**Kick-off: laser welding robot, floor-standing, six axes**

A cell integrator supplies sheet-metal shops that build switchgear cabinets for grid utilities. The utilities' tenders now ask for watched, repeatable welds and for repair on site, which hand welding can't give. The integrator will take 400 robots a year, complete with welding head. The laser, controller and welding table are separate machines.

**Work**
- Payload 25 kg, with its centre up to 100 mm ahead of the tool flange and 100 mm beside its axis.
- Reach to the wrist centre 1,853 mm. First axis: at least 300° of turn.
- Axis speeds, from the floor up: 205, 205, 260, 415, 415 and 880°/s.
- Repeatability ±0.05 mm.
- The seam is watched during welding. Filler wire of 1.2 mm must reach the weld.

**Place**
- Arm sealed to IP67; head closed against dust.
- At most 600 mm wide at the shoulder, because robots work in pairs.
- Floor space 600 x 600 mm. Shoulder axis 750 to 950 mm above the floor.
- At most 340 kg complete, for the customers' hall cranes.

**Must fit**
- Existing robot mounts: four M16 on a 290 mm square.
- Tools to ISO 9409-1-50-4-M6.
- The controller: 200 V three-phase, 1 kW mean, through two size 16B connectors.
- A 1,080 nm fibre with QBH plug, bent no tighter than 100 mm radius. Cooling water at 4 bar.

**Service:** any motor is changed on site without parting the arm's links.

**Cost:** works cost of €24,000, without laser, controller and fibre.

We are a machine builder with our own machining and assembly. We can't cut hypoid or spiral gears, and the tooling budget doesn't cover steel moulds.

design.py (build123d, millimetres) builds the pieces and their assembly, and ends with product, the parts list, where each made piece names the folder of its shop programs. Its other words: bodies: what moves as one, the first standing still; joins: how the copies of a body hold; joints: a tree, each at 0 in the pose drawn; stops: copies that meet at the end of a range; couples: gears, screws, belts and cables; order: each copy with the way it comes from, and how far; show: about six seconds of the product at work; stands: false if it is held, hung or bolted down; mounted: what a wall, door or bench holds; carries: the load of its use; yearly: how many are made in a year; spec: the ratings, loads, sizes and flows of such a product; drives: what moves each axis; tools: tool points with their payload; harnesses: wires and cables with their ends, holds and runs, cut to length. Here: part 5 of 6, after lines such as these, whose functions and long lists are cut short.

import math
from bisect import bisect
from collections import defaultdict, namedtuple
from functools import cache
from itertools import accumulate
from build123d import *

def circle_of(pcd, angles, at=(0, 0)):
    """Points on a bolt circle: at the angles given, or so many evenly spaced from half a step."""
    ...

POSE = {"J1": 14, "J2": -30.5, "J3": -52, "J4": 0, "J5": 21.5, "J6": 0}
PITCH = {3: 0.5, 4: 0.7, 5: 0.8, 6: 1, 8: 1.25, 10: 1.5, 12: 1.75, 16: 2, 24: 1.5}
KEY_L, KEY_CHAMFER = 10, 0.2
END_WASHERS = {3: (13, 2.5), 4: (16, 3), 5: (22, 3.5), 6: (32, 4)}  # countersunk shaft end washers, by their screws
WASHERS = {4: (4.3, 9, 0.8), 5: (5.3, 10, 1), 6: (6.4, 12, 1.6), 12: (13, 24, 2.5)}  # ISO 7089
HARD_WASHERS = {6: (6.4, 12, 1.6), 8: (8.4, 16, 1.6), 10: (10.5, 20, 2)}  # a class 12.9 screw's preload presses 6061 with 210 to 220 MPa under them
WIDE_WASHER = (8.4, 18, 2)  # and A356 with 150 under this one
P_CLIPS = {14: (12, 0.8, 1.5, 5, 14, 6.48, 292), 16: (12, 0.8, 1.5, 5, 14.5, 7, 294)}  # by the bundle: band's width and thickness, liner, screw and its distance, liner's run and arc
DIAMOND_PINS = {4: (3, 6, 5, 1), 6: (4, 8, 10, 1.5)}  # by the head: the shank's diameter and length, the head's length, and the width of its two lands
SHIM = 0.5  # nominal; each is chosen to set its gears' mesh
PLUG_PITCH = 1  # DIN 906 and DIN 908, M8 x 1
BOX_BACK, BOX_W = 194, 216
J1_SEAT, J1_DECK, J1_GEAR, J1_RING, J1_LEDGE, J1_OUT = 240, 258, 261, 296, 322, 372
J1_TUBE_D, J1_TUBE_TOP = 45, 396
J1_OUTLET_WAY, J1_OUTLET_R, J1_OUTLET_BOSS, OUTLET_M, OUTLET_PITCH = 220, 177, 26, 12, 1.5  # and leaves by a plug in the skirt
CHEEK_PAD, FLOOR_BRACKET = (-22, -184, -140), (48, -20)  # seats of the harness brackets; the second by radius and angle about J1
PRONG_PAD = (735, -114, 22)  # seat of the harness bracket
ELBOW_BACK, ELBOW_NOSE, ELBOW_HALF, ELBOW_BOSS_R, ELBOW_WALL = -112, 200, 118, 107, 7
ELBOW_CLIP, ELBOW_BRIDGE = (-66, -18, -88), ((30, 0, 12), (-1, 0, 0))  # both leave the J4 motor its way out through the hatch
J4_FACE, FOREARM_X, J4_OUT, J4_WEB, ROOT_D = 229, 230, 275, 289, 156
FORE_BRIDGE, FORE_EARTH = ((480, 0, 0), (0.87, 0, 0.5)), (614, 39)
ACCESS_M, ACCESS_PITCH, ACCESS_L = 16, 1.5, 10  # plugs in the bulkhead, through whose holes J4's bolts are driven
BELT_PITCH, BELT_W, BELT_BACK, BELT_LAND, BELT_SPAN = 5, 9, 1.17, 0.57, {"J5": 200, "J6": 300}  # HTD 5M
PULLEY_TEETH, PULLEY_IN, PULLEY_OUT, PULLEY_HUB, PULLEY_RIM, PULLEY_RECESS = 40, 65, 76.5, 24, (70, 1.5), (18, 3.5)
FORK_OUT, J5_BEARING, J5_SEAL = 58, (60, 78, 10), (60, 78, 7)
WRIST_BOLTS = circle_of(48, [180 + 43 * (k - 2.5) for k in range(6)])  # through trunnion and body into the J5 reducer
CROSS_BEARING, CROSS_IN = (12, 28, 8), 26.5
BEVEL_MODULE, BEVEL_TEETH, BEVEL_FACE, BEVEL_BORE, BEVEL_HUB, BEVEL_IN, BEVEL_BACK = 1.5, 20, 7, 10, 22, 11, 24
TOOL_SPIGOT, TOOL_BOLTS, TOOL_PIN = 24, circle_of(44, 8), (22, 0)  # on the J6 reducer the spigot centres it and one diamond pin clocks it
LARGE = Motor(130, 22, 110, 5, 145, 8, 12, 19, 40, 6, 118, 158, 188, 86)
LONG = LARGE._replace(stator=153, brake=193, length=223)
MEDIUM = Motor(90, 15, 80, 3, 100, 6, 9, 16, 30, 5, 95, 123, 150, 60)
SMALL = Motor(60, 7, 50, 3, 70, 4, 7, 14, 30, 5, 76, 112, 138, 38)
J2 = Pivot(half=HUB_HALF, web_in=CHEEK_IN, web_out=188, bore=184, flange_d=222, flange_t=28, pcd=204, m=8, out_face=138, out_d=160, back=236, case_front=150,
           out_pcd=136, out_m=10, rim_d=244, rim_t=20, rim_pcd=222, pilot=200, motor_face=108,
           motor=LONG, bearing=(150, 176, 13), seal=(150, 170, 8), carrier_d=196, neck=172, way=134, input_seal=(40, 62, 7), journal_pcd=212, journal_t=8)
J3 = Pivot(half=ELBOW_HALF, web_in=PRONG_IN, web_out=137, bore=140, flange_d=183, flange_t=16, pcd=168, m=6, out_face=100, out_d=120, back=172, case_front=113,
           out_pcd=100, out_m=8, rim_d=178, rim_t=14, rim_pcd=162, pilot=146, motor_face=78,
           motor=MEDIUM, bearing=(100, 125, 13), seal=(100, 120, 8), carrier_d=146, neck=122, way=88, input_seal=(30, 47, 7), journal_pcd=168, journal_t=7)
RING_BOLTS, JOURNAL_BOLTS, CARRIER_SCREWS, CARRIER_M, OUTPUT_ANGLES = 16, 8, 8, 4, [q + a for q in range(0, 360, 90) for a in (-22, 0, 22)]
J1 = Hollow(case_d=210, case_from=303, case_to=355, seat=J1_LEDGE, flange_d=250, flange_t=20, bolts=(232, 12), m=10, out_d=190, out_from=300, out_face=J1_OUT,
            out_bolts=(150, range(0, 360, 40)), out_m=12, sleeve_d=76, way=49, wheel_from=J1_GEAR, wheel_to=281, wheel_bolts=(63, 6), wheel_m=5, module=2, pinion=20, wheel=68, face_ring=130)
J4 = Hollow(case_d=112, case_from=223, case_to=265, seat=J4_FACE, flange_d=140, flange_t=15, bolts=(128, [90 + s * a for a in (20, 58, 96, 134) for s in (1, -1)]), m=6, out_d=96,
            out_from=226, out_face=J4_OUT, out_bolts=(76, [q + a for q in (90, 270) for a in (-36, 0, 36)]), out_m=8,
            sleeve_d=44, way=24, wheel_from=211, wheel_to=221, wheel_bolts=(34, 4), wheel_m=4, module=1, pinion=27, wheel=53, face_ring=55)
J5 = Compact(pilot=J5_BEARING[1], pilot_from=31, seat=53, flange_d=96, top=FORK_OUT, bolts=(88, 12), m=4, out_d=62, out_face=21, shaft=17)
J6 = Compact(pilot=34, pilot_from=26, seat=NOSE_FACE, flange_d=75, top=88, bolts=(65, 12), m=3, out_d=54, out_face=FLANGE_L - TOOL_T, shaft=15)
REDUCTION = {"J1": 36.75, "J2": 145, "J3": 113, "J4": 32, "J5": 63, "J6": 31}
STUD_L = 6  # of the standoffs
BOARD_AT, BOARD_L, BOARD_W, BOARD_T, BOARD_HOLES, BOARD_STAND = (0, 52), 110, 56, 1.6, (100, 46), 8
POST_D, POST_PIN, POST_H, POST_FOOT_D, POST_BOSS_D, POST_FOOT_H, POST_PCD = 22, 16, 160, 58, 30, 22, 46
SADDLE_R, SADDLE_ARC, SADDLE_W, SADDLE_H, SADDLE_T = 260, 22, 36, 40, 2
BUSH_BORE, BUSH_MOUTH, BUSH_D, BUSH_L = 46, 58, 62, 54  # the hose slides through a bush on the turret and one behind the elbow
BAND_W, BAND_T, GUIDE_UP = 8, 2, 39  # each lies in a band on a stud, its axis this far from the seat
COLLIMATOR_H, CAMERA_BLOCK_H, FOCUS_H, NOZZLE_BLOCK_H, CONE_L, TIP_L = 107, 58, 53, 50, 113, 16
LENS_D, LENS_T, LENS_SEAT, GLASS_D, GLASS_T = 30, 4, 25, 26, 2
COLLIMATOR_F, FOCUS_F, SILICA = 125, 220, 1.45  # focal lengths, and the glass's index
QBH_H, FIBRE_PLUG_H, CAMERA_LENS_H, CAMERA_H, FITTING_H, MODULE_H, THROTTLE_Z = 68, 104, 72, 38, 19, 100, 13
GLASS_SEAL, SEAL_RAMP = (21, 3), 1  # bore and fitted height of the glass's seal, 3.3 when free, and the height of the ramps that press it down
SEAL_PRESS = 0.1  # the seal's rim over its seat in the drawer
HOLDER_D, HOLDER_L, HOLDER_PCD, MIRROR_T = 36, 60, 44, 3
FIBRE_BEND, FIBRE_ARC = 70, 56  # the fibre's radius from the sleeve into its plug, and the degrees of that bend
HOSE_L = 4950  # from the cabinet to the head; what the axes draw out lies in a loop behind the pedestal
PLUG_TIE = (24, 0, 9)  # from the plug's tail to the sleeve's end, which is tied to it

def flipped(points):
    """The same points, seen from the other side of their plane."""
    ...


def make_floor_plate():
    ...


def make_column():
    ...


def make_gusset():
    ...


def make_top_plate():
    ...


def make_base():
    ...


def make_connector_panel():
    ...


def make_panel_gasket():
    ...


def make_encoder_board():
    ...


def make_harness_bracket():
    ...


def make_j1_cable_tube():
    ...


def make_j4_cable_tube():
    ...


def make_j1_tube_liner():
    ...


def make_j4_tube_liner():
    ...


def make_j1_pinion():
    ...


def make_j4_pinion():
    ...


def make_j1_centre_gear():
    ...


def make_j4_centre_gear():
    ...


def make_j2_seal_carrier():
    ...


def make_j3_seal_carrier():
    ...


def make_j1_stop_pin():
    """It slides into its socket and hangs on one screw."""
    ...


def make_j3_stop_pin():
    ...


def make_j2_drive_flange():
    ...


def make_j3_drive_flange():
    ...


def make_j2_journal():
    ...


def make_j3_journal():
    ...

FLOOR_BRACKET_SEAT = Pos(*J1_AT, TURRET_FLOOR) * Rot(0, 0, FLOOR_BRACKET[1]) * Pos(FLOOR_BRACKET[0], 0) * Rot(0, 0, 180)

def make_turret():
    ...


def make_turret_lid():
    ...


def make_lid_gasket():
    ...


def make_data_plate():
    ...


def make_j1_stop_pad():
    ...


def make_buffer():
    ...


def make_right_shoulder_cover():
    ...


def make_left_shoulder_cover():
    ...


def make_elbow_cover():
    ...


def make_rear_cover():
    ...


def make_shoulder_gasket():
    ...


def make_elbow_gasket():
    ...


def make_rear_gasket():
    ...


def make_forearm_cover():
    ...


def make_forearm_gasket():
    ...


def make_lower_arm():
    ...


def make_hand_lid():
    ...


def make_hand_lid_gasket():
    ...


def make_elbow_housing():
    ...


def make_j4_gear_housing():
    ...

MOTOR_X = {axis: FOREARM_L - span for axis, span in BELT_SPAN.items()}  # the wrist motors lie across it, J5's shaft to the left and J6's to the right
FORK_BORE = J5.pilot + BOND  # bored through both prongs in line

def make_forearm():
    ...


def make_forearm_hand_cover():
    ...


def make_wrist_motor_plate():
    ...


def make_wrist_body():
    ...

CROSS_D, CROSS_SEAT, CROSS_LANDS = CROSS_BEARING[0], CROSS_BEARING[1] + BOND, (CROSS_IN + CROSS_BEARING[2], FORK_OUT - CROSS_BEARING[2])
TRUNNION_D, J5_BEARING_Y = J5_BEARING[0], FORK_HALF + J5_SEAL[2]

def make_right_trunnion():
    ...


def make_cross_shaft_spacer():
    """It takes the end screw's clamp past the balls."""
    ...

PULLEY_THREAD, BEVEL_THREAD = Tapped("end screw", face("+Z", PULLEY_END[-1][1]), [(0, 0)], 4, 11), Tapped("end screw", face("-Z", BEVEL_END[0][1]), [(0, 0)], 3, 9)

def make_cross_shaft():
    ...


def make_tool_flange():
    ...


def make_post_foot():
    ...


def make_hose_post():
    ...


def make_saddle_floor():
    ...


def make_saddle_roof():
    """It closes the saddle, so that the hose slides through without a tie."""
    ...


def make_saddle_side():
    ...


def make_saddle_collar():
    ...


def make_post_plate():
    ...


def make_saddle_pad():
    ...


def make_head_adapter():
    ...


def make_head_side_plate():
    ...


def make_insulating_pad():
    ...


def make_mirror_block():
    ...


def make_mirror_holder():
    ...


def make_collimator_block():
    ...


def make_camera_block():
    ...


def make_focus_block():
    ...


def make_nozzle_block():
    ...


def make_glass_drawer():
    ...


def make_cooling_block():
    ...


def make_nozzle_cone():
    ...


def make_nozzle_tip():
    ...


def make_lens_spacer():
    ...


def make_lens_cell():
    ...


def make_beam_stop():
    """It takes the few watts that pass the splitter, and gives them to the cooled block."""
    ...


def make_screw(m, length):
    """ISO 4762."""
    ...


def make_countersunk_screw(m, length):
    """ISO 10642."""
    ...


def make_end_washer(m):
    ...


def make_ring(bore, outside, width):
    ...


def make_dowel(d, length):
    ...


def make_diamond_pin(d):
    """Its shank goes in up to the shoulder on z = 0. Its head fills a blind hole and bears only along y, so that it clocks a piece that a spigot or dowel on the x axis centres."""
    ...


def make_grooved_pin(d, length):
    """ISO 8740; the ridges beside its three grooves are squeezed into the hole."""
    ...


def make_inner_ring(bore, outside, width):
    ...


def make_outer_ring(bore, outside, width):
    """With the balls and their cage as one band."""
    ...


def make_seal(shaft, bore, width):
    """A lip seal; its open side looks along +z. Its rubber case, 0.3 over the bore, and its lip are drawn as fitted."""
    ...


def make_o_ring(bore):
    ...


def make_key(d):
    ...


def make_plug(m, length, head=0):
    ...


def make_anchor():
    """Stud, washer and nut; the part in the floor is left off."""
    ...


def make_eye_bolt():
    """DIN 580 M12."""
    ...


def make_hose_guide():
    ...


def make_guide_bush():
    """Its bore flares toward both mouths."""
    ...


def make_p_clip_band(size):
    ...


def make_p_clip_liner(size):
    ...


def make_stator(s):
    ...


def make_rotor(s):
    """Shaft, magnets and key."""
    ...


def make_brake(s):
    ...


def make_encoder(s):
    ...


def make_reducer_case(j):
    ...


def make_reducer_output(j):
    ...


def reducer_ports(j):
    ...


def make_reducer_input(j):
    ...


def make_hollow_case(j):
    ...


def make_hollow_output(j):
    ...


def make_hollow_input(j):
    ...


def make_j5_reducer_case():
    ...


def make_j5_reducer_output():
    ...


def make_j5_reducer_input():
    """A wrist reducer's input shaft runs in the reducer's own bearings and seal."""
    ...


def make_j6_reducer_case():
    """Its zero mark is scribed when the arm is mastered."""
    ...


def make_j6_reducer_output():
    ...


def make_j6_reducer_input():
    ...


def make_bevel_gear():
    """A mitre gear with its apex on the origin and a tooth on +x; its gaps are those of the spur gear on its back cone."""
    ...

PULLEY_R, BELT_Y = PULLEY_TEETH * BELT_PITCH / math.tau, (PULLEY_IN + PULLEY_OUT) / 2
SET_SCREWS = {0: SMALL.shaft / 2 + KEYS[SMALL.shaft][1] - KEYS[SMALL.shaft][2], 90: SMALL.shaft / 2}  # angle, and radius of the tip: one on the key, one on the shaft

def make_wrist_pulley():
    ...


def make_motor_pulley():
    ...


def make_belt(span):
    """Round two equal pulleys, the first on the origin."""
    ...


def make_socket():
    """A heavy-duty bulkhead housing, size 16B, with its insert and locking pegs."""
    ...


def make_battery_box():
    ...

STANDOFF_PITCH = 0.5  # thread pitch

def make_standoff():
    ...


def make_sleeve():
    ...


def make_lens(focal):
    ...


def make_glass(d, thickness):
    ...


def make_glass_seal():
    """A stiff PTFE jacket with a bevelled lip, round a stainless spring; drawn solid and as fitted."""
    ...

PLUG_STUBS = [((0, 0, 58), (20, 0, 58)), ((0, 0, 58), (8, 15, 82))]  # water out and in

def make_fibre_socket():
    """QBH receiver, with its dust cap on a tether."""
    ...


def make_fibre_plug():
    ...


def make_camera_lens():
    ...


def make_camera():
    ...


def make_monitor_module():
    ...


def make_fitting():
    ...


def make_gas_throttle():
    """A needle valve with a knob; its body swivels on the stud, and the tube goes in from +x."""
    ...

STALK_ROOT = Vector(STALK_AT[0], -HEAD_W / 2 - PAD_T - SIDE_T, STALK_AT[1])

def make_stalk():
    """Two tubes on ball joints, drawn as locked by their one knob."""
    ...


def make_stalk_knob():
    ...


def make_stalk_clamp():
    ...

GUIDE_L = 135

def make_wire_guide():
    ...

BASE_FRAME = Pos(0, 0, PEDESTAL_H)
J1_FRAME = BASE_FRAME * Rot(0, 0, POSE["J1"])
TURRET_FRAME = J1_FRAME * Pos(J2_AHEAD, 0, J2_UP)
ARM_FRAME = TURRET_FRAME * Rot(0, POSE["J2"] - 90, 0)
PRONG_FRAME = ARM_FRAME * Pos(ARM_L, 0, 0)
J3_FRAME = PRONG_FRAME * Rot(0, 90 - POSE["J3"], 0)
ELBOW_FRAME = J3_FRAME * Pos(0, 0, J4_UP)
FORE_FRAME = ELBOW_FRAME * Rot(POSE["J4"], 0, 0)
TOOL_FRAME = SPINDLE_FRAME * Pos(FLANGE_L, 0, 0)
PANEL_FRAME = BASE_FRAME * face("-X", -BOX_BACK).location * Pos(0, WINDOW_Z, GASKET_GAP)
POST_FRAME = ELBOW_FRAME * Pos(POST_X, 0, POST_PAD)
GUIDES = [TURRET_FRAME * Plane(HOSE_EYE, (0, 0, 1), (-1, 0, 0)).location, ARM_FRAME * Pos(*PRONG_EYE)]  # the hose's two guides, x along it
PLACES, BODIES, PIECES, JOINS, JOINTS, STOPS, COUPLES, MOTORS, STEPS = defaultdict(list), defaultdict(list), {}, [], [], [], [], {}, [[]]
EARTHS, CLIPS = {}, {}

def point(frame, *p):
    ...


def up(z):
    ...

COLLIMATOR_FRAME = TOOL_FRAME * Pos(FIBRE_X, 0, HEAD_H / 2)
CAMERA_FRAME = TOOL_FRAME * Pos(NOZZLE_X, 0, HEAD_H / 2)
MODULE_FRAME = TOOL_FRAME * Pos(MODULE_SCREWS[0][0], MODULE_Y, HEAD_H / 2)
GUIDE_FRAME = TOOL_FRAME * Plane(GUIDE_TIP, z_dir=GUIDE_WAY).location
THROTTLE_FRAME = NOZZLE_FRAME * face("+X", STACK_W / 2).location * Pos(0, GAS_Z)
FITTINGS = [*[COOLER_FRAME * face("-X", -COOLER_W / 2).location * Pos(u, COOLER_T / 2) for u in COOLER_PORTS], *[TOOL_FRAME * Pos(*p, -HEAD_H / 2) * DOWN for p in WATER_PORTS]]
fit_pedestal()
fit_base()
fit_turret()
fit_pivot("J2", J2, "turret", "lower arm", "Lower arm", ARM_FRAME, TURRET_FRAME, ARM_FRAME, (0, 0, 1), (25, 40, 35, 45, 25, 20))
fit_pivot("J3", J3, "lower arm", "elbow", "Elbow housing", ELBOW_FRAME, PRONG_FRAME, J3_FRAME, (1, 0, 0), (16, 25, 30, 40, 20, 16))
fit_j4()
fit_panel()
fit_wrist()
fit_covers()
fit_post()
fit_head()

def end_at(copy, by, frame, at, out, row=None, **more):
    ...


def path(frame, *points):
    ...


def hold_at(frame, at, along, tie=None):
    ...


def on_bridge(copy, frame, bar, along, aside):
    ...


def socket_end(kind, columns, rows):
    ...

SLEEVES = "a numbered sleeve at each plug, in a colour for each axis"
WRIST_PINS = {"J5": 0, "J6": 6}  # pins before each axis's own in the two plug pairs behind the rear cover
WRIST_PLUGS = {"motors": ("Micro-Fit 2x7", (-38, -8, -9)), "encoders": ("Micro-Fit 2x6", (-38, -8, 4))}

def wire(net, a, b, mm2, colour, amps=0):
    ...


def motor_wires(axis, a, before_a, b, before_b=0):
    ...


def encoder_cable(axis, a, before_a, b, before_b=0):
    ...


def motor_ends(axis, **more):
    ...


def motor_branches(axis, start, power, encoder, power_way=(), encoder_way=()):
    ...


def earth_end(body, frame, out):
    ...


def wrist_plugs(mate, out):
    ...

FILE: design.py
def arm_harness():
    """From the panel to the motors of J1 to J4 and to the wrist's plugs; a braided sleeve covers it through each joint.
    At J1, J2 and J3 it lies in a loop round the axis, which winds and unwinds and so takes a share of the turn; it is clamped untwisted at the middle of each range."""
    ends = {"power": socket_end("power", 10, 4), **earth_end("base", PANEL_FRAME, (0, -1, 0)), **earth_end("turret", TURRET_FRAME, (-1, 0, 0)),
            **earth_end("lower arm", ARM_FRAME, (-1, 0, 0)), **earth_end("elbow", ELBOW_FRAME, (0, 0, 1)), **wrist_plugs("Forearm", -1)}
    chain = ["power.PE", *(f"{body} earth.1" for body in ("base", "turret", "lower arm", "elbow")), "motors.13"]
    wires, cables = [wire("PE", a, b, mm2, "green-yellow") for a, b, mm2 in zip(chain, chain[1:], (2.5, 2.5, 2.5, 1.5, 0.75))], []
    for k, axis in enumerate(MOTORS):
        ends |= {f"{axis} board": {"board": "Encoder board-1", "ref": axis, "keyed": SLEEVES}, **({} if axis in WRIST_PINS else motor_ends(axis))}
        power, encoder = WRIST_PLUGS if axis in WRIST_PINS else (f"{axis} power", f"{axis} encoder")
        wires += motor_wires(axis, "power", 6 * k, power, WRIST_PINS.get(axis, 0))
        cables.append(encoder_cable(axis, f"{axis} board", 0, encoder, WRIST_PINS.get(axis, 0)))
    holds = {"fan": hold_at(BASE_FRAME, (82 - BOX_BACK, 0, 140), (0.1, 0, -1)),
             "panel": hold_at(BASE_FRAME, (49 - BOX_BACK, -10, 72), (1, 0, -0.3)),
             "root": hold_at(BASE_FRAME, (-86, -8, 38), (1, 0, 0)),
             "base": CLIPS["base"], "hub": CLIPS["lower arm"], "elbow": CLIPS["elbow"],
             "turret": hold_at(TURRET_FRAME * FLOOR_BRACKET_SEAT, (-22, 0, 30.5), (0, 1, 0), "Harness bracket-1"),
             "cheek": hold_at(TURRET_FRAME, Vector(CHEEK_PAD) + (-24.5, -31, 0), (0, 0, 1), "Harness bracket-2"),
             "prong": hold_at(ARM_FRAME, Vector(PRONG_PAD) + (0, -28, -21.5), (1, 0, 0), "Harness bracket-3")}
    braided = lambda *via: {"via": list(via), "cover": "braid"}
    j1_loop = path(J1_FRAME, (0, 0, J1_SEAT - 10), (0, 0, J1_TUBE_TOP - 10), (-30, -15, 432), (-90, -15, 438), (-122, 40, 434), (-80, 108, 432), (10, 140, 430), (100, 115, 428), (105, 45, 426))
    j2_loop = path(TURRET_FRAME, (-82, -218, -30), (-58, -218, 58), (18, -218, 80), (72, -212, 22), (40, -192, -36), (-10, -150, -30)) + path(ARM_FRAME, (80, -108, 15), (150, -52, 0))
    j3_loop = path(PRONG_FRAME, (-95, -165, -35), (-10, -168, -80), (68, -168, -35), (50, -164, 45), (0, -135, 25)) + path(J3_FRAME, (-32, -86, -12), (-62, -50, -28), (-75, -20, 5))
    j2_back = lambda s: path(ARM_FRAME, (216, -46, s * 26), (185, -50, s * 54), (80, -102, s * 54), (28, -121, s * 54))
    j3_back = path(ELBOW_FRAME, (-62, -28, -56), (-10, -55, -60), (35, -76, -88)), path(ELBOW_FRAME, (-70, -34, -54), (-54, -62, -60), (-42, -79, -95))
    j4_way = path(ELBOW_FRAME, (-50, -30, -42), (50, -62, -36))
    runs = [["power", 57, "panel", 76, "root", 61, "base"], ["base earth", 100, "panel"], ["cheek", 115, "turret earth"], ["prong", 70, "lower arm earth"],
            ["elbow", 105, point(ELBOW_FRAME, -90, -8, -62), "elbow earth"],
            *([f"{axis} board", 112 if axis < "J4" else 100, "fan"] for axis in MOTORS), ["fan", 115, "root"],
            braided("base", 920, *j1_loop, "turret", 245, point(TURRET_FRAME, -52, -160, -205), "cheek", 760, *j2_loop, "hub"),
            {"via": ["hub", 570, point(ARM_FRAME, 640, -96, 0), "prong"], "cover": "ties"},
            braided("prong", 680, *j3_loop, "elbow"), ["elbow", 100, "motors"], ["elbow", 115, "encoders"],
            *motor_branches("J1", "root", 180, 220), *motor_branches("J2", "hub", 295, 315, j2_back(-1), j2_back(1)), *motor_branches("J3", "elbow", 195, 175, *j3_back),
            *motor_branches("J4", "elbow", 230, 240, j4_way, j4_way)]
    return {"name": "Arm", "after": "Panel gasket-1", "ends": ends, "holds": holds, "runs": runs, "wires": wires, "cables": cables}


def forearm_harness():
    """From its plugs in the elbow through J4's tube to the wrist's motors."""
    ends = {**wrist_plugs("Arm", 1), **earth_end("forearm", FORE_FRAME, (0, 0, -1))}
    wires, cables = [wire("PE", "motors.13", "forearm earth.1", 0.75, "green-yellow")], []
    for axis, before in WRIST_PINS.items():
        ends |= motor_ends(axis, after=f"@{axis} drive")
        wires += motor_wires(axis, "motors", before, f"{axis} power")
        cables.append(encoder_cable(axis, "encoders", before, f"{axis} encoder"))
    holds = {"neck": on_bridge("Elbow housing-1", ELBOW_FRAME, *ELBOW_BRIDGE, (0, 0, -12)), "forearm": on_bridge("Forearm-1", FORE_FRAME, *FORE_BRIDGE, (-6, 0, 10.4)),
             "bay": hold_at(FORE_FRAME, (MOTOR_X["J6"], 0, 41), (1, 0, 0))}
    runs = [["motors", 53, "neck"], ["encoders", 49, "neck"],
            {"via": ["neck", 500, point(ELBOW_FRAME, ELBOW_NOSE - 10, 0, 0), point(ELBOW_FRAME, J4_WEB + 10, 0, 0), "forearm", 86, "bay"], "cover": "braid"},
            ["bay", 90, "forearm earth"], *motor_branches("J5", "bay", 85, 95), *motor_branches("J6", "bay", 90, 135)]
    return {"name": "Forearm", "after": "Panel gasket-1", "ends": ends, "holds": holds, "runs": runs, "wires": wires, "cables": cables}


SIGNALS = ["+5V_IN", "+5V_IN", "GND", "GND", *(f"{axis}_{line}" for axis in POSE for line in "AB")]
PANEL_HARNESSES = [
    {"name": "Signal", "after": "Screw M3x6-1", "ends": {"socket": socket_end("signal", 8, 2), "board": {"board": "Encoder board-1", "ref": "J7"}},
     "runs": [{"via": ["socket", 64, "board"], "cover": "twisted"}],
     "wires": [[net, f"socket.{pin}", f"board.{pin}", "AWG26 " + {"N": "red", "D": "black", "A": "white", "B": "blue"}[net[-1]], 0.6 if pin < 5 else 0.02] for pin, net in enumerate(SIGNALS, 1)]},
    {"name": "Battery", "after": "Screw M3x6-1",
     "ends": {"box": end_at("Battery box-1", "lead", PANEL_FRAME, (0, BOARD_AT[1] + 22, -1), (0, 0, -1), (1, 0, 0)), "board": {"board": "Encoder board-1", "ref": "J8"}},
     "runs": [["box", 98, point(PANEL_FRAME, 35, BOARD_AT[1] + 10, -4), point(PANEL_FRAME, 62, BOARD_AT[1], -10), "board"]],
     "wires": [["BATTERY", "box.1", "board.1", "AWG26 red silicone", 0.01], ["GND", "box.2", "board.2", "AWG26 black silicone", 0.01]]}]


FIBRE_FRAME = COLLIMATOR_FRAME * up(COLLIMATOR_H + QBH_H)
PORTS = [end_at(f"Push in fitting-{k + 1}", "fitting", frame, (0, 0, FITTING_H), (0, 0, 1)) for k, frame in enumerate(FITTINGS)]
PLUG_PORTS = [end_at("Fibre plug-1", "fitting", FIBRE_FRAME, b, (Vector(b) - a).normalized()) for a, b in PLUG_STUBS]


def hose(kind, d, a, b):
    return {"kind": kind, "d": d, "from": a, "to": b}


def process_hose():
    """Fibre, water, gas, filler wire and two leads in one black sleeve, from the laser's cabinet to the fibre's plug.
    It slides through its two guides and the saddle, and is tied only to the plug."""
    arm = lambda *points: path(Rot(0, 0, POSE["J1"]), *points)
    head = lambda *points: path(TOOL_FRAME, *points)
    in_saddle = [point(POST_FRAME * up(POST_H - SADDLE_R) * Rot(0, k * SADDLE_ARC, 0), 0, 0, SADDLE_R + SADDLE_H / 2) for k in (-1, 0, 1)]
    in_ring = lambda frame: path(frame, *[(x, 0, GUIDE_UP) for x in (-BUSH_L, BUSH_L)])
    tail = FIBRE_FRAME * up(FIBRE_PLUG_H)
    slack = [[-590, 760, 130], [-400, 900, 170], [-190, 840, 160], [-110, 560, 150], [-175, 260, 110], [-240, 80, 110]]
    ends = {"cabinet": {"by": "open", "at": [-700, 520, 40], "out": [0.4, 0.85, 0.8]},
            "fibre": end_at("Fibre socket-1", "fitting", tail, (0, 0, 0), (0, 0, 1), drawn="Fibre plug-1"),  # the plug comes on the fibre
            "camera": end_at("Camera-1", "M8 4", CAMERA_FRAME, (-8, 0, CAMERA_BLOCK_H + CAMERA_LENS_H + CAMERA_H + 10), (0, 0, 1)),
            "monitor": end_at("Monitor module-1", "M12 4", MODULE_FRAME, (0, 0, MODULE_H + 8), (0, 0, 1)),
            "wire": end_at("Wire guide-1", "fitting", GUIDE_FRAME, (0, 0, GUIDE_L), (0, 0, 1)), "water in": PLUG_PORTS[1], "water out": PORTS[3],
            "gas": end_at("Gas throttle-1", "fitting", THROTTLE_FRAME, (FITTING_H, 0, THROTTLE_Z), (1, 0, 0))}
    holds = {"fork": hold_at(tail * Pos(-FIBRE_BEND, 0) * Rot(0, -FIBRE_ARC, 0), (FIBRE_BEND, 0, 0), (0, 0, -1)), "plug": hold_at(tail, PLUG_TIE, (0.6, 0, -0.8), "Fibre plug-1")}
    runs = [{"via": ["cabinet", HOSE_L, *slack, *arm((-281, -110, 223), (-200, -190, 401), (-135, -210, 563)), *in_ring(GUIDES[0]),
                     *arm((-185, -170, 870), (-270, -100, 960), (-345, -10, 1050), (-420, 80, 1180), (-470, 125, 1350)),
                     *in_ring(GUIDES[1]), *arm((-475, 105, 1690), (-425, 60, 1830), (-360, 20, 1920)), *in_saddle,
                     *arm((20, 0, 1800), (130, 0, 1670), (280, 0, 1600), (400, 0, 1700), (490, 0, 1800)), "fork"],
             "cover": "conduit 25"},  # a fabric sleeve
            {"via": ["fork", 69, "fibre"], "cover": "conduit 12"}, {"via": ["fork", 75, "plug"], "cover": "conduit 25"},
            ["fork", 107, "water in"], ["plug", 86, "camera"], ["plug", 180, *head((135, -15, 260)), "monitor"],
            ["plug", 540, *head((150, -45, 210), (150, -80, 70)), "wire"], ["plug", 535, *head((155, 25, 235), (200, 50, 110), (170, 70, -30)), "gas"],
            ["plug", 605, *head((130, 45, 235), (130, 65, 100), (100, 70, -60), (65, 20, -115)), "water out"]]
    cables = [hose("fibre", 6, "cabinet", "fibre"), hose("grey PTFE hose 12x4", 12, "cabinet", "wire"), *(hose("white PU hose 6x4", 6, "cabinet", end) for end in ("gas", "water in", "water out")),
              *({**hose("grey robot cable", 4.5, "cabinet", end), "amps": 0.2} for end in ("camera", "monitor"))]
    return {"name": "Process hose", "ends": ends, "holds": holds, "runs": runs, "cables": cables}


def water_loop(name, a, b, length, *through):
    return {"name": name, "ends": {"a": a, "b": b}, "runs": [["a", length, *path(TOOL_FRAME, *through), "b"]], "cables": [hose("pink PU hose 6x4", 6, "a", "b")]}


HARNESSES = [arm_harness(), forearm_harness(), *PANEL_HARNESSES, process_hose(), water_loop("Upper water loop", PLUG_PORTS[0], PORTS[1], 370, (135, 55, 245), (115, 115, 165)),
             water_loop("Lower water loop", PORTS[0], PORTS[2], 470, (80, 110, 60), (125, 110, -45), (75, 25, -112))]

# ================================================================ parts list
def made(material, finish, *names, **more):
    PIECES.update({n: {"folder": n.lower().replace(" ", "_"), "material": material, "finish": finish, **more} for n in names})


def bought(name, what, material, finish, grams=None, **more):
    PIECES[name] = {"bought": what, "material": material, "finish": finish, **({"grams": grams} if grams else {}), **more}


def thread(male, d, z0, z1, at=(0, 0), pitch=None):
    return {"male": male, "d": d, "pitch": pitch or PITCH[d], "from": [*at, z0], "to": [*at, z1]}


YELLOW, GREY, SILVER = "#f8c81c paint", "#464c4f paint", "#dfe2e4 aluminium"
made("mild steel S235", "#33352f paint", "Floor plate", "Column", "Gusset", "Top plate")
made("ductile iron", GREY, "Base")
made("aluminium A356", YELLOW, "Turret", "Lower arm", "Elbow housing", "Forearm", "Right shoulder cover", "Left shoulder cover", "Elbow cover", "Rear cover", "Forearm cover", "Forearm hand cover")
made("aluminium 6061-T6", YELLOW, "J4 gear housing", "Wrist body")
made("aluminium 6061-T6", "aluminium", "J2 drive flange", "J3 drive flange", "Wrist motor plate")
made("aluminium 5052-H32", YELLOW, "Turret lid", "Hand lid")
made("aluminium 5052-H32", GREY, "Connector panel")
made("aluminium 5052-H32", "#3b2566 aluminium", "Beam stop")
made("steel DC01", "zinc steel", "Harness bracket")
made("stainless steel 304", "stainless steel", "Data plate")
made("steel C45", "steel", "J1 cable tube", "J4 cable tube", "Cross shaft spacer")
made("acetal (POM)", "white plastic", "J1 tube liner", "J4 tube liner")
made("steel C45", "nickel", "J2 journal", "J3 journal", "J2 seal carrier", "J3 seal carrier")
made("case-hardening steel 16MnCr5", "steel", "J1 pinion", "J1 centre gear", "J4 pinion", "J4 centre gear")
made("alloy steel 42CrMo4", "steel", "Cross shaft")  # cut as sold, quenched and tempered to 30 HRC
made("alloy steel 42CrMo4", "nickel", "Right trunnion")
made("alloy steel 42CrMo4", "blackened steel", "Tool flange", "J1 stop pin", "J3 stop pin")
made("rubber NBR", "black rubber", "Panel gasket", "Lid gasket", "Shoulder gasket", "Elbow gasket", "Rear gasket", "Forearm gasket", "Hand lid gasket", "Buffer", "J1 stop pad")
made("FR4", "green plastic", "Encoder board")
made("mild steel S235", "#d5d8da paint", "Hose post", "Post plate", "Saddle pad", "Saddle floor", "Saddle side", "Saddle roof", "Saddle collar")
made("aluminium 6061-T6", SILVER, "Post foot", "Head adapter", "Head side plate", "Mirror holder", "Collimator block", "Camera block", "Focus block", "Glass drawer",
     "Cooling block", "Lens spacer", "Lens cell", "Mirror block")
made("aluminium 6061-T6", SILVER, "Nozzle block", threads=[thread(False, 24, 0, 13)])
made("aluminium 6061-T6", SILVER, "Nozzle cone", threads=[thread(True, 24, 3, 10), thread(False, 10, -CONE_L, 10 - CONE_L, pitch=1)])
made("copper", "copper", "Nozzle tip", threads=[thread(True, 10, 2, 8, pitch=1)])
made("phenolic laminate", "#b9a27a plastic", "Insulating pad")

for label, size, rating, grams in (("Large", LARGE, "2.5 kW, 8 N m", (5200, 2300, 1800, 300)), ("Long", LONG, "3 kW, 12 N m", (7000, 3100, 1800, 300)),
                                   ("Medium", MEDIUM, "1.5 kW, 5.8 N m", (2950, 1200, 900, 200)), ("Small", SMALL, "0.6 kW, 1.9 N m", (900, 400, 450, 90))):
    unit = f"AC servo motor {size.square} square, 200 V, {rating}, 5000 rpm, with shaft seal, 24 V spring brake for its full torque and absolute encoder"
    bought(f"{label} motor stator", unit, "steel", "black paint", grams[0])
    bought(f"{label} motor rotor", unit, "steel", "ground steel", grams[1], threads=[thread(False, size.end_m, size.shaft_l, size.shaft_l - 3.5 * size.end_m)])
    bought(f"{label} motor brake", unit, "steel", "dark grey paint", grams[2])
    bought(f"{label} motor encoder", unit, "PBT-GF30", "#c0281e plastic", grams[3])
for axis, j, torque, grams in (("J1", J1, 980, (4800, 13000, 1700)), ("J4", J4, 98, (1900, 2000, 400))):
    unit = f"hollow cycloidal reducer with main bearings and output seal, open to its gear room's grease, {REDUCTION[axis]} to 1, {torque} N m"
    bought(f"{axis} reducer case", unit, "hardened steel", "blackened steel", grams[0])
    bought(f"{axis} reducer output", unit, "hardened steel", "ground steel", grams[1], threads=[thread(False, j.out_m, j.out_face, j.out_face - 21, p) for p in circle_of(*j.out_bolts)])
    bought(f"{axis} reducer input", unit, "hardened steel", "steel", grams[2], threads=[thread(False, j.wheel_m, j.wheel_to, j.wheel_to + 12, p) for p in circle_of(*j.wheel_bolts)])

for axis, j, torque, grams in (("J2", J2, 1500, (5600, 11000, 400)), ("J3", J3, 600, (3000, 5700, 200))):
    unit = f"sealed and greased cycloidal reducer with main bearings and input gear, {REDUCTION[axis]} to 1, {torque} N m"
    bought(f"{axis} reducer case", unit, "hardened steel", "blackened steel", grams[0])
    bought(f"{axis} reducer output", unit, "hardened steel", "ground steel", grams[1],
           threads=[*(thread(False, j.out_m, j.out_face, j.out_face + 20, p) for p in circle_of(j.out_pcd, OUTPUT_ANGLES)), *(thread(False, 8, j.back, j.back - 11, p, PLUG_PITCH) for p in reducer_ports(j))])
    bought(f"{axis} reducer input gear", unit, "hardened steel", "steel", grams[2])
for axis, j, torque, grams, holes, m, depth, end in (("J5", J5, "78 N m, 156 peak", (600, 560, 70), flipped(WRIST_BOLTS), 6, 13, PULLEY_THREAD),
                                                     ("J6", J6, "50 N m, 100 peak", (760, 450, 90), TOOL_BOLTS, 4, -8, BEVEL_THREAD)):
    unit, z = f"sealed and greased cycloidal reducer with preloaded main bearings and input shaft, {REDUCTION[axis]} to 1, {torque}", end.plane.origin.Z
    bought(f"{axis} reducer case", unit, "hardened steel", YELLOW if j is J6 else "blackened steel", grams[0])
    bought(f"{axis} reducer output", unit, "hardened steel", "ground steel", grams[1], threads=[thread(False, m, j.out_face, j.out_face + depth, p) for p in holes])
    bought(f"{axis} reducer input", unit, "hardened steel", "steel", grams[2], threads=[thread(False, end.m, z, z - end.depth * end.plane.z_dir.Z)])
    length = 2 * BELT_SPAN[axis] + PULLEY_TEETH * BELT_PITCH
    bought(f"{axis} belt", f"timing belt round-tooth {BELT_PITCH} mm, {BELT_W} wide, endless, {length} long, {length // BELT_PITCH} teeth", "neoprene rubber with glass cords", "black rubber")
bought("Bevel gear", f"mitre gear, module {BEVEL_MODULE}, {BEVEL_TEETH} teeth, hardened and ground, bore {BEVEL_BORE} with keyway", "hardened steel", "steel")
bought("Wrist pulley", f"timing pulley HTD 5M, {PULLEY_TEETH} teeth, for belt {BELT_W}, bore {CROSS_D} with keyway, counterbored", "aluminium", "aluminium")
bought("Motor pulley", f"timing pulley HTD 5M, {PULLEY_TEETH} teeth, for belt {BELT_W}, flanged, bore {SMALL.shaft} with keyway", "aluminium", "aluminium",
       threads=[{"male": False, "d": 4, "pitch": PITCH[4], "from": [*circle_of(2 * PULLEY_R - 6, [a])[0], BELT_Y], "to": [*circle_of(2 * r, [a])[0], BELT_Y]} for a, r in SET_SCREWS.items()])
for ring in ("inner", "outer"):
    for label, size, rating in (("J2", J2.bearing, 23), ("J3", J3.bearing, 18.3), ("J5", J5_BEARING, 11.4)):
        bought(f"{label} bearing {ring} ring", "thin section bearing {} x {} x {}, radial, {} kN".format(*size, rating), "bearing steel", "ground steel")
    PIECES[f"Bearing 6001 {ring} ring"] = {"bought": "BEARING 6001"}
SEALS = {"{}x{}".format(*s): s for s in ((45, 62, 8), (22, 47, 7), J5_SEAL, J2.seal, J3.seal, J2.input_seal, J3.input_seal)}
for label, size in SEALS.items():
    bought(f"Lip seal {label}", "rotary shaft seal {} x {} x {}, type A, fkm".format(*size), "rubber FKM", "black rubber")
PIECES.update({f"Dowel {size}": {"bought": f"ISO2338 {size}"} for size in ("6x14", "3x10")})  # dowels (m6 in H7) and keys (h9 in P9) are drawn at their nominal size
for d, (hole, length, head, _) in DIAMOND_PINS.items():
    bought(f"Diamond pin {d}", f"diamond locating pin, head {d} f6 x {head}, shank {hole} f6 x {length}, hardened", "hardened steel", "ground steel")
PIECES["Set screw M4x8"] = {"bought": "ISO4026 M4x8"}
bought("Grooved pin 6x16", "grooved pin 6 x 16, full-length parallel grooves, steel, ISO 8740", "steel", "steel")
for m, (d, t) in END_WASHERS.items():
    bought(f"End washer M{m}", f"shaft end washer {d} x {t}, countersunk for M{m}", "steel", "blackened steel")
for m in (5, 6):
    bought(f"Sealing washer M{m}", f"bonded seal M{m}, {m + 0.7} x {m + 5} x 1, nitrile, 400 bar", "steel", "zinc steel")
for label, size in (("10x16", "10 x 16 x 0.5"), ("12x18x1", "12 x 18 x 1")):
    bought(f"Shim {label}", f"shim ring {size}, steel, DIN 988", "steel", "steel")
for w in (3, 4):
    bought(f"Key {w}x{KEY_L}", f"parallel key DIN6885 A {w} x {w} x {KEY_L}, steel C45", "steel C45", "steel")
bought("Access plug", "taper screw plug DIN906 M16x1.5, steel, hexagon socket 8", "mild steel S235", "zinc steel", threads=[thread(True, ACCESS_M, -ACCESS_L, 0, pitch=ACCESS_PITCH)])
bought("Outlet plug", "taper screw plug DIN906 M12x1.5, steel, hexagon socket 6", "mild steel S235", "zinc steel", threads=[thread(True, OUTLET_M, -10, 0, pitch=OUTLET_PITCH)])
for name, size in (*((f"Hardened washer M{m}", size) for m, size in HARD_WASHERS.items()), ("Wide washer M8", WIDE_WASHER)):
    bought(name, "hardened washer {} x {} x {}, 300 HV".format(*size), "hardened steel", "blackened steel")
for size, (w, _, _, m, *_) in P_CLIPS.items():
    unit = f"P-clip {size} mm, band {w} wide, rubber-lined steel, M{m}"
    bought(f"P-clip {size} band", unit, "zinc steel", "zinc steel")
    bought(f"P-clip {size} liner", unit, "rubber", "black rubber", flexible=True)
bought("Gallery plug", "stainless socket plug M5 x 5, coated with thread sealant", "stainless steel", "stainless steel", threads=[thread(True, 5, -5, 0)])
bought("Grease plug", "taper screw plug DIN906 M8x1, steel, hexagon socket 4", "mild steel S235", "blackened steel", threads=[thread(True, 8, -8, 0, pitch=PLUG_PITCH)])
bought("Sealing ring", "flat sealing ring DIN 7603 8 x 12 x 1, copper, for M8", "copper", "copper")
bought("Earth lock washer", "serrated lock washer M4", "steel", "zinc steel")
bought("Anchor", "floor anchor M12 with nut and washer", "steel", "zinc steel")
bought("Eye bolt", "eye bolt DIN580 M12, 340 kg, steel C15E, zinc-plated", "forged steel C15E", "zinc steel", 163, threads=[thread(True, 12, -20.5, 0)])
unit = f"sliding hose guide, split polyamide bush of bore {BUSH_BORE} in a stainless band on an M8 stud"
bought("Hose guide", unit, "stainless steel", "stainless steel", threads=[thread(True, 8, -10, 0)])
bought("Guide bush", unit, "PA6", "black plastic")
bought("Screw plug", "screw plug DIN908 M8x1, steel, hexagon socket 4", "mild steel S235", "zinc steel", threads=[thread(True, 8, -8, -1.5, pitch=PLUG_PITCH)])
bought("Power socket", "heavy-duty bulkhead connector 16B with flange gasket, 40 spring-cage contacts, 16 A 400 V", "aluminium", "grey paint", 230)
bought("Signal socket", "heavy-duty bulkhead connector 16B with flange gasket, 16 spring-cage contacts, coded", "aluminium", "grey paint", 200)
bought("Battery box", "sealed battery box with flange gasket, screwed lid and four AA cells, 6 V", "ABS", "black plastic", 170)
bought("Standoff", "male-female hexagon standoff M3 x 8 + 6, 5.5 across flats, brass", "brass", "brass", threads=[thread(True, 3, -1.5 * STANDOFF_PITCH, -STUD_L), thread(False, 3, BOARD_STAND, 2)])
bought("Insulating sleeve", "flanged insulating sleeve for M6", "PPS-GF40", "black plastic")
bought("Collimating lens", f"fused silica lens 30, f {COLLIMATOR_F}, coated for 1080 nm", "glass", "clear")
bought("Focusing lens", f"fused silica lens 30, f {FOCUS_F}, coated for 1080 nm", "glass", "clear")
bought("Cover glass", f"fused silica cover glass {GLASS_D} x {GLASS_T}", "glass", "clear")
bought("Glass seal", f"spring-energised PTFE face seal for a cover glass, {GLASS_SEAL[0]} x {GLASS_D + SEAL_PRESS} x 3.3", "PTFE", "white plastic")
bought("Fold mirror", "dielectric mirror 30 x 3, 45 degrees, 1080 nm", "glass", "chrome")
bought("Beam splitter", "dichroic beam splitter 30 x 3, reflects 1080 nm, passes visible light", "glass", "clear")
bought("Fibre socket", "QBH fibre receiver with bayonet clamp and dust cap", "stainless steel", "stainless steel", 260)
bought("Fibre plug", "QBH fibre plug, water cooled", "stainless steel", "stainless steel", 200)
bought("Camera lens", "C-mount lens, 50 mm", "aluminium", "black paint", 130, threads=[thread(True, 24, -8, 0), thread(True, 25.4, CAMERA_LENS_H, CAMERA_LENS_H + 4, pitch=0.794)])
bought("Camera", "C-mount seam camera, 12 V 2 W", "aluminium", "#e8402a paint", 90, threads=[thread(False, 25.4, 0, 6, pitch=0.794)])
bought("Monitor module", "head monitor for temperature and stray light, 24 V 2 W", "aluminium", SILVER, 220)
bought("Push in fitting", "push-in fitting M6, 6 mm tube, straight, 10 bar, with sealing ring, for gas and water", "brass", "#2a3fb0 plastic", 8, threads=[thread(True, 6, -5, 0)])
bought("Gas throttle", "push-in elbow M6 with needle throttle, 6 mm tube, swivelling, 10 bar, with sealing ring", "brass", "#2a3fb0 plastic", 16, threads=[thread(True, 6, -5, 0)])
bought("Stalk", "jointed holding arm with one-knob lock and clamp", "aluminium", "#4a9be0 paint", 170,
       threads=[{"male": True, "d": 6, "pitch": 1, "from": list(STALK_ROOT + (0, 7, 0)), "to": list(STALK_ROOT)}])
bought("Stalk knob", "jointed holding arm with one-knob lock and clamp", "PA6", "black plastic", 20)
bought("Stalk clamp", "jointed holding arm with one-knob lock and clamp", "steel", "blackened steel", 40)
bought("Wire guide", "cold wire guide tube with tip, for wire 1.2", "brass", "brass", 55)


def copies(name, piece):
    return [frame * piece for frame in PLACES[name]]


if __name__ == "__main__":
    assembly = Compound(children=[
        *copies("Floor plate", make_floor_plate()),  # Floor plate
        *copies("Column", make_column()),  # Column
        *copies("Gusset", make_gusset()),  # Gusset
        *copies("Top plate", make_top_plate()),  # Top plate
        *copies("Base", make_base()),  # Base
        *copies("J1 cable tube", make_j1_cable_tube()),  # J1 cable tube
        *copies("J1 pinion", make_j1_pinion()),  # J1 pinion
        *copies("J1 centre gear", make_j1_centre_gear()),  # J1 centre gear
        *copies("Turret", make_turret()),  # Turret
        *copies("J1 stop pin", make_j1_stop_pin()),  # J1 stop pin
        *copies("J1 stop pad", make_j1_stop_pad()),  # J1 stop pad
        *copies("J1 tube liner", make_j1_tube_liner()),  # J1 tube liner
        *copies("Buffer", make_buffer()),  # Buffer
        *copies("Data plate", make_data_plate()),  # Data plate
        *copies("Lower arm", make_lower_arm()),  # Lower arm
        *copies("J3 stop pin", make_j3_stop_pin()),  # J3 stop pin
        *copies("J2 drive flange", make_j2_drive_flange()),  # J2 drive flange
        *copies("J2 seal carrier", make_j2_seal_carrier()),  # J2 seal carrier
        *copies("J2 journal", make_j2_journal()),  # J2 journal
        *copies("Elbow housing", make_elbow_housing()),  # Elbow housing
        *copies("J3 drive flange", make_j3_drive_flange()),  # J3 drive flange
        *copies("J3 seal carrier", make_j3_seal_carrier()),  # J3 seal carrier
        *copies("J3 journal", make_j3_journal()),  # J3 journal
        *copies("J4 gear housing", make_j4_gear_housing()),  # J4 gear housing
        *copies("J4 cable tube", make_j4_cable_tube()),  # J4 cable tube
        *copies("J4 tube liner", make_j4_tube_liner()),  # J4 tube liner
        *copies("J4 pinion", make_j4_pinion()),  # J4 pinion
        *copies("J4 centre gear", make_j4_centre_gear()),  # J4 centre gear
        *copies("Forearm", make_forearm()),  # Forearm
        *copies("Harness bracket", make_harness_bracket()),  # Harness bracket
        *copies("Panel gasket", make_panel_gasket()),  # Panel gasket
        *copies("Connector panel", make_connector_panel()),  # Connector panel
        *copies("Encoder board", make_encoder_board()),  # Encoder board
        *copies("Wrist body", make_wrist_body()),  # Wrist body
        *copies("Right trunnion", make_right_trunnion()),  # Right trunnion
        *copies("Cross shaft", make_cross_shaft()),  # Cross shaft
        *copies("Cross shaft spacer", make_cross_shaft_spacer()),  # Cross shaft spacer
        *copies("Tool flange", make_tool_flange()),  # Tool flange
        *copies("Wrist motor plate", make_wrist_motor_plate()),  # Wrist motor plate
        *copies("Lid gasket", make_lid_gasket()),  # Lid gasket
        *copies("Turret lid", make_turret_lid()),  # Turret lid
        *copies("Shoulder gasket", make_shoulder_gasket()),  # Shoulder gasket
        *copies("Right shoulder cover", make_right_shoulder_cover()),  # Right shoulder cover
        *copies("Left shoulder cover", make_left_shoulder_cover()),  # Left shoulder cover
        *copies("Elbow gasket", make_elbow_gasket()),  # Elbow gasket
        *copies("Elbow cover", make_elbow_cover()),  # Elbow cover
        *copies("Forearm gasket", make_forearm_gasket()),  # Forearm gasket
        *copies("Forearm cover", make_forearm_cover()),  # Forearm cover
        *copies("Hand lid gasket", make_hand_lid_gasket()),  # Hand lid gasket
        *copies("Hand lid", make_hand_lid()),  # Hand lid
        *copies("Forearm hand cover", make_forearm_hand_cover()),  # Forearm hand cover
        *copies("Rear gasket", make_rear_gasket()),  # Rear gasket
        *copies("Rear cover", make_rear_cover()),  # Rear cover
        *copies("Hose post", make_hose_post()),  # Hose post
        *copies("Post plate", make_post_plate()),  # Post plate
        *copies("Saddle pad", make_saddle_pad()),  # Saddle pad
        *copies("Saddle floor", make_saddle_floor()),  # Saddle floor
        *copies("Saddle side", make_saddle_side()),  # Saddle side
        *copies("Saddle roof", make_saddle_roof()),  # Saddle roof
        *copies("Saddle collar", make_saddle_collar()),  # Saddle collar
        *copies("Post foot", make_post_foot()),  # Post foot
        *copies("Head adapter", make_head_adapter()),  # Head adapter
        *copies("Mirror block", make_mirror_block()),  # Mirror block
        *copies("Mirror holder", make_mirror_holder()),  # Mirror holder
        *copies("Beam stop", make_beam_stop()),  # Beam stop
        *copies("Collimator block", make_collimator_block()),  # Collimator block
        *copies("Lens spacer", make_lens_spacer()),  # Lens spacer
        *copies("Glass drawer", make_glass_drawer()),  # Glass drawer
        *copies("Cooling block", make_cooling_block()),  # Cooling block
        *copies("Camera block", make_camera_block()),  # Camera block
        *copies("Focus block", make_focus_block()),  # Focus block
        *copies("Lens cell", make_lens_cell()),  # Lens cell
        *copies("Nozzle block", make_nozzle_block()),  # Nozzle block
        *copies("Nozzle cone", make_nozzle_cone()),  # Nozzle cone
        *copies("Nozzle tip", make_nozzle_tip()),  # Nozzle tip
        *copies("Insulating pad", make_insulating_pad()),  # Insulating pad
        *copies("Head side plate", make_head_side_plate()),  # Head side plate
        *copies("Anchor", make_anchor()),  # Anchor
        *copies("O ring 106", make_o_ring(106)),  # O ring 106
        *copies("Large motor stator", make_stator(LARGE)),  # Large motor stator
        *copies("Large motor brake", make_brake(LARGE)),  # Large motor brake
        *copies("Large motor encoder", make_encoder(LARGE)),  # Large motor encoder
        *copies("Large motor rotor", make_rotor(LARGE)),  # Large motor rotor
        *copies("End washer M6", make_end_washer(6)),  # End washer M6
        *copies("Countersunk screw M6x16", make_countersunk_screw(6, 16)),  # Countersunk screw M6x16
        *copies("J1 reducer case", make_hollow_case(J1)),  # J1 reducer case
        *copies("J1 reducer output", make_hollow_output(J1)),  # J1 reducer output
        *copies("J1 reducer input", make_hollow_input(J1)),  # J1 reducer input
        *copies("O ring 207", make_o_ring(207)),  # O ring 207
        *copies("O ring 187", make_o_ring(187)),  # O ring 187
        *copies("Grease plug", make_plug(8, 8)),  # Grease plug
        *copies("O ring 126", make_o_ring(126)),  # O ring 126
        *copies("Washer M12", make_ring(*WASHERS[12])),  # Washer M12
        *copies("Lip seal 45x62", make_seal(*SEALS["45x62"])),  # Lip seal 45x62
        *copies("Eye bolt", make_eye_bolt()),  # Eye bolt
        *copies("Hose guide", make_hose_guide()),  # Hose guide
        *copies("Guide bush", make_guide_bush()),  # Guide bush
        *copies("O ring 197", make_o_ring(197)),  # O ring 197
        *copies("Lip seal 40x62", make_seal(*SEALS["40x62"])),  # Lip seal 40x62
        *copies("O ring 66", make_o_ring(66)),  # O ring 66
        *copies("J2 reducer case", make_reducer_case(J2)),  # J2 reducer case
        *copies("J2 reducer output", make_reducer_output(J2)),  # J2 reducer output
        *copies("O ring 181", make_o_ring(181)),  # O ring 181
        *copies("O ring 157", make_o_ring(157)),  # O ring 157
        *copies("Long motor stator", make_stator(LONG)),  # Long motor stator
        *copies("Long motor brake", make_brake(LONG)),  # Long motor brake
        *copies("Long motor encoder", make_encoder(LONG)),  # Long motor encoder
        *copies("Long motor rotor", make_rotor(LONG)),  # Long motor rotor
        *copies("J2 reducer input gear", make_reducer_input(J2)),  # J2 reducer input gear
        *copies("Sealing washer M6", make_ring(6.7, 11, 1)),  # Sealing washer M6
        *copies("J2 bearing outer ring", make_outer_ring(*J2.bearing)),  # J2 bearing outer ring
        *copies("J2 bearing inner ring", make_inner_ring(*J2.bearing)),  # J2 bearing inner ring
        *copies("Lip seal 150x170", make_seal(*SEALS["150x170"])),  # Lip seal 150x170
        *copies("O ring 195", make_o_ring(195)),  # O ring 195
        *copies("O ring 143", make_o_ring(143)),  # O ring 143
        *copies("Lip seal 30x47", make_seal(*SEALS["30x47"])),  # Lip seal 30x47
        *copies("O ring 51", make_o_ring(51)),  # O ring 51
        *copies("J3 reducer case", make_reducer_case(J3)),  # J3 reducer case
        *copies("J3 reducer output", make_reducer_output(J3)),  # J3 reducer output
        *copies("O ring 137", make_o_ring(137)),  # O ring 137
        *copies("O ring 117", make_o_ring(117)),  # O ring 117
        *copies("Medium motor stator", make_stator(MEDIUM)),  # Medium motor stator
        *copies("Medium motor brake", make_brake(MEDIUM)),  # Medium motor brake
        *copies("Medium motor encoder", make_encoder(MEDIUM)),  # Medium motor encoder
        *copies("Medium motor rotor", make_rotor(MEDIUM)),  # Medium motor rotor
        *copies("J3 reducer input gear", make_reducer_input(J3)),  # J3 reducer input gear
        *copies("Sealing washer M5", make_ring(5.7, 10, 1)),  # Sealing washer M5
        *copies("J3 bearing outer ring", make_outer_ring(*J3.bearing)),  # J3 bearing outer ring
        *copies("J3 bearing inner ring", make_inner_ring(*J3.bearing)),  # J3 bearing inner ring
        *copies("Lip seal 100x120", make_seal(*SEALS["100x120"])),  # Lip seal 100x120
        *copies("O ring 145", make_o_ring(145)),  # O ring 145
        *copies("Dowel 6x14", make_dowel(6, 14)),  # Dowel 6x14
        *copies("O ring 46", make_o_ring(46)),  # O ring 46
        *copies("Small motor stator", make_stator(SMALL)),  # Small motor stator
        *copies("Small motor brake", make_brake(SMALL)),  # Small motor brake
        *copies("Small motor encoder", make_encoder(SMALL)),  # Small motor encoder
        *copies("Small motor rotor", make_rotor(SMALL)),  # Small motor rotor
        *copies("End washer M5", make_end_washer(5)),  # End washer M5
        *copies("Countersunk screw M5x12", make_countersunk_screw(5, 12)),  # Countersunk screw M5x12
        *copies("J4 reducer case", make_hollow_case(J4)),  # J4 reducer case
        *copies("J4 reducer output", make_hollow_output(J4)),  # J4 reducer output
        *copies("J4 reducer input", make_hollow_input(J4)),  # J4 reducer input
        *copies("O ring 112", make_o_ring(112)),  # O ring 112
        *copies("O ring 93", make_o_ring(93)),  # O ring 93
        *copies("Lip seal 22x47", make_seal(*SEALS["22x47"])),  # Lip seal 22x47
        *copies("Access plug", make_plug(ACCESS_M, ACCESS_L)),  # Access plug
        *copies("Outlet plug", make_plug(OUTLET_M, 10)),  # Outlet plug
        *copies("Earth lock washer", make_ring(4.3, 8, 0.8)),  # Earth lock washer
        *copies("Power socket", make_socket()),  # Power socket
        *copies("Signal socket", make_socket()),  # Signal socket
        *copies("Battery box", make_battery_box()),  # Battery box
        *copies("Standoff", make_standoff()),  # Standoff
        *copies("Lip seal 60x78", make_seal(TRUNNION_D, FORK_BORE, J5_SEAL[2])),  # Lip seal 60x78
        *copies("J5 reducer case", make_j5_reducer_case()),  # J5 reducer case
        *copies("J5 reducer output", make_j5_reducer_output()),  # J5 reducer output
        *copies("J5 reducer input", make_j5_reducer_input()),  # J5 reducer input
        *copies("O ring 75", make_o_ring(75)),  # O ring 75
        *copies("O ring 59", make_o_ring(59)),  # O ring 59
        *copies("Key 4x10", make_key(CROSS_D)),  # Key 4x10
        *copies("J5 bearing outer ring", make_outer_ring(*J5_BEARING)),  # J5 bearing outer ring
        *copies("J5 bearing inner ring", make_inner_ring(*J5_BEARING)),  # J5 bearing inner ring
        *copies("O ring 35", make_o_ring(35)),  # O ring 35
        *copies("Bearing 6001 outer ring", make_outer_ring(*CROSS_BEARING)),  # Bearing 6001 outer ring
        *copies("Bearing 6001 inner ring", make_inner_ring(*CROSS_BEARING)),  # Bearing 6001 inner ring
        *copies("Shim 12x18x1", make_ring(12.05, 18, 1)),  # Shim 12x18x1
        *copies("Shim 10x16", make_ring(10.05, 16, SHIM)),  # Shim 10x16
        *copies("Key 3x10", make_key(BEVEL_BORE)),  # Key 3x10
        *copies("Bevel gear", make_bevel_gear()),  # Bevel gear
        *copies("End washer M3", make_end_washer(3)),  # End washer M3
        *copies("Countersunk screw M3x10", make_countersunk_screw(3, 10)),  # Countersunk screw M3x10
        *copies("J6 reducer case", make_j6_reducer_case()),  # J6 reducer case
        *copies("J6 reducer output", make_j6_reducer_output()),  # J6 reducer output
        *copies("J6 reducer input", make_j6_reducer_input()),  # J6 reducer input
        *copies("O ring 31", make_o_ring(31)),  # O ring 31
        *copies("Diamond pin 4", make_diamond_pin(4)),  # Diamond pin 4
        *copies("Diamond pin 6", make_diamond_pin(6)),  # Diamond pin 6
        *copies("Wrist pulley", make_wrist_pulley()),  # Wrist pulley
        *copies("End washer M4", make_end_washer(4)),  # End washer M4
        *copies("Countersunk screw M4x12", make_countersunk_screw(4, 12)),  # Countersunk screw M4x12
        *copies("Motor pulley", make_motor_pulley()),  # Motor pulley
        *copies("Set screw M4x8", make_plug(4, 8)),  # Set screw M4x8
        *copies("Washer M4", make_ring(*WASHERS[4])),  # Washer M4
        *copies("Washer M5", make_ring(*WASHERS[5])),  # Washer M5
        *copies("Hardened washer M6", make_ring(*HARD_WASHERS[6])),  # Hardened washer M6
        *copies("Hardened washer M8", make_ring(*HARD_WASHERS[8])),  # Hardened washer M8
        *copies("Hardened washer M10", make_ring(*HARD_WASHERS[10])),  # Hardened washer M10
        *copies("Wide washer M8", make_ring(*WIDE_WASHER)),  # Wide washer M8
        *copies("P-clip 14 band", make_p_clip_band(14)),  # P-clip 14 band
        *copies("P-clip 14 liner", make_p_clip_liner(14)),  # P-clip 14 liner
        *copies("P-clip 16 band", make_p_clip_band(16)),  # P-clip 16 band
        *copies("P-clip 16 liner", make_p_clip_liner(16)),  # P-clip 16 liner
        *copies("J5 belt", make_belt(BELT_SPAN["J5"])),  # J5 belt
        *copies("J6 belt", make_belt(BELT_SPAN["J6"])),  # J6 belt
        *copies("Sealing ring", make_ring(8.2, 12, 1)),  # Sealing ring
        *copies("Screw plug", make_plug(8, 8, 3)),  # Screw plug
        *copies("O ring 13", make_o_ring(13)),  # O ring 13
        *copies("Grooved pin 6x16", make_grooved_pin(6, 16)),  # Grooved pin 6x16
        *copies("Gallery plug", make_plug(5, 5)),  # Gallery plug
        *copies("Dowel 3x10", make_dowel(3, 10)),  # Dowel 3x10
        *copies("Fold mirror", make_glass(LENS_D, MIRROR_T)),  # Fold mirror
        *copies("Beam splitter", make_glass(LENS_D, MIRROR_T)),  # Beam splitter
        *copies("Collimating lens", make_lens(COLLIMATOR_F)),  # Collimating lens
        *copies("O ring 26", make_o_ring(26)),  # O ring 26
        *copies("Fibre socket", make_fibre_socket()),  # Fibre socket
        *copies("Fibre plug", make_fibre_plug()),  # Fibre plug
        *copies("Cover glass", make_glass(GLASS_D, GLASS_T)),  # Cover glass
        *copies("Glass seal", make_glass_seal()),  # Glass seal
        *copies("Camera lens", make_camera_lens()),  # Camera lens
        *copies("Camera", make_camera()),  # Camera
        *copies("Monitor module", make_monitor_module()),  # Monitor module
        *copies("Focusing lens", make_lens(FOCUS_F)),  # Focusing lens
        *copies("Push in fitting", make_fitting()),  # Push in fitting
        *copies("Gas throttle", make_gas_throttle()),  # Gas throttle
        *copies("Insulating sleeve", make_sleeve()),  # Insulating sleeve
        *copies("Stalk", make_stalk()),  # Stalk
        *copies("Stalk knob", make_stalk_knob()),  # Stalk knob
        *copies("Stalk clamp", make_stalk_clamp()),  # Stalk clamp
        *copies("Wire guide", make_wire_guide()),  # Wire guide
        *copies("Screw M3x6", make_screw(3, 6)),  # Screw M3x6
        *copies("Screw M3x8", make_screw(3, 8)),  # Screw M3x8
        *copies("Screw M3x10", make_screw(3, 10)),  # Screw M3x10
        *copies("Screw M3x12", make_screw(3, 12)),  # Screw M3x12
        *copies("Screw M3x35", make_screw(3, 35)),  # Screw M3x35
        *copies("Screw M4x6", make_screw(4, 6)),  # Screw M4x6
        *copies("Screw M4x8", make_screw(4, 8)),  # Screw M4x8
        *copies("Screw M4x10", make_screw(4, 10)),  # Screw M4x10
        *copies("Screw M4x12", make_screw(4, 12)),  # Screw M4x12
        *copies("Screw M4x14", make_screw(4, 14)),  # Screw M4x14
        *copies("Screw M4x16", make_screw(4, 16)),  # Screw M4x16
        *copies("Screw M4x20", make_screw(4, 20)),  # Screw M4x20
        *copies("Screw M4x25", make_screw(4, 25)),  # Screw M4x25
        *copies("Screw M4x40", make_screw(4, 40)),  # Screw M4x40
        *copies("Screw M4x70", make_screw(4, 70)),  # Screw M4x70
        *copies("Screw M5x12", make_screw(5, 12)),  # Screw M5x12
        *copies("Screw M5x16", make_screw(5, 16)),  # Screw M5x16
        *copies("Screw M5x20", make_screw(5, 20)),  # Screw M5x20
        *copies("Screw M5x25", make_screw(5, 25)),  # Screw M5x25
        *copies("Screw M5x40", make_screw(5, 40)),  # Screw M5x40
        *copies("Screw M6x14", make_screw(6, 14)),  # Screw M6x14
        *copies("Screw M6x16", make_screw(6, 16)),  # Screw M6x16
        *copies("Screw M6x20", make_screw(6, 20)),  # Screw M6x20
        *copies("Screw M6x25", make_screw(6, 25)),  # Screw M6x25
        *copies("Screw M6x45", make_screw(6, 45)),  # Screw M6x45
        *copies("Screw M6x55", make_screw(6, 55)),  # Screw M6x55
        *copies("Screw M6x90", make_screw(6, 90)),  # Screw M6x90
        *copies("Screw M8x20", make_screw(8, 20)),  # Screw M8x20
        *copies("Screw M8x25", make_screw(8, 25)),  # Screw M8x25
        *copies("Screw M8x30", make_screw(8, 30)),  # Screw M8x30
        *copies("Screw M8x40", make_screw(8, 40)),  # Screw M8x40
        *copies("Screw M8x55", make_screw(8, 55)),  # Screw M8x55
        *copies("Screw M10x35", make_screw(10, 35)),  # Screw M10x35
        *copies("Screw M12x40", make_screw(12, 40)),  # Screw M12x40
        *copies("Screw M16x50", make_screw(16, 50)),  # Screw M16x50
        *copies("Cover screw M3x6", make_screw(3, 6)),  # Cover screw M3x6
        *copies("Cover screw M4x10", make_screw(4, 10)),  # Cover screw M4x10
        *copies("Cover screw M4x16", make_screw(4, 16)),  # Cover screw M4x16
        *copies("Cover screw M4x25", make_screw(4, 25)),  # Cover screw M4x25
        *copies("Cover screw M5x20", make_screw(5, 20)),  # Cover screw M5x20
        *copies("Cover screw M6x12", make_screw(6, 12)),  # Cover screw M6x12
    ])
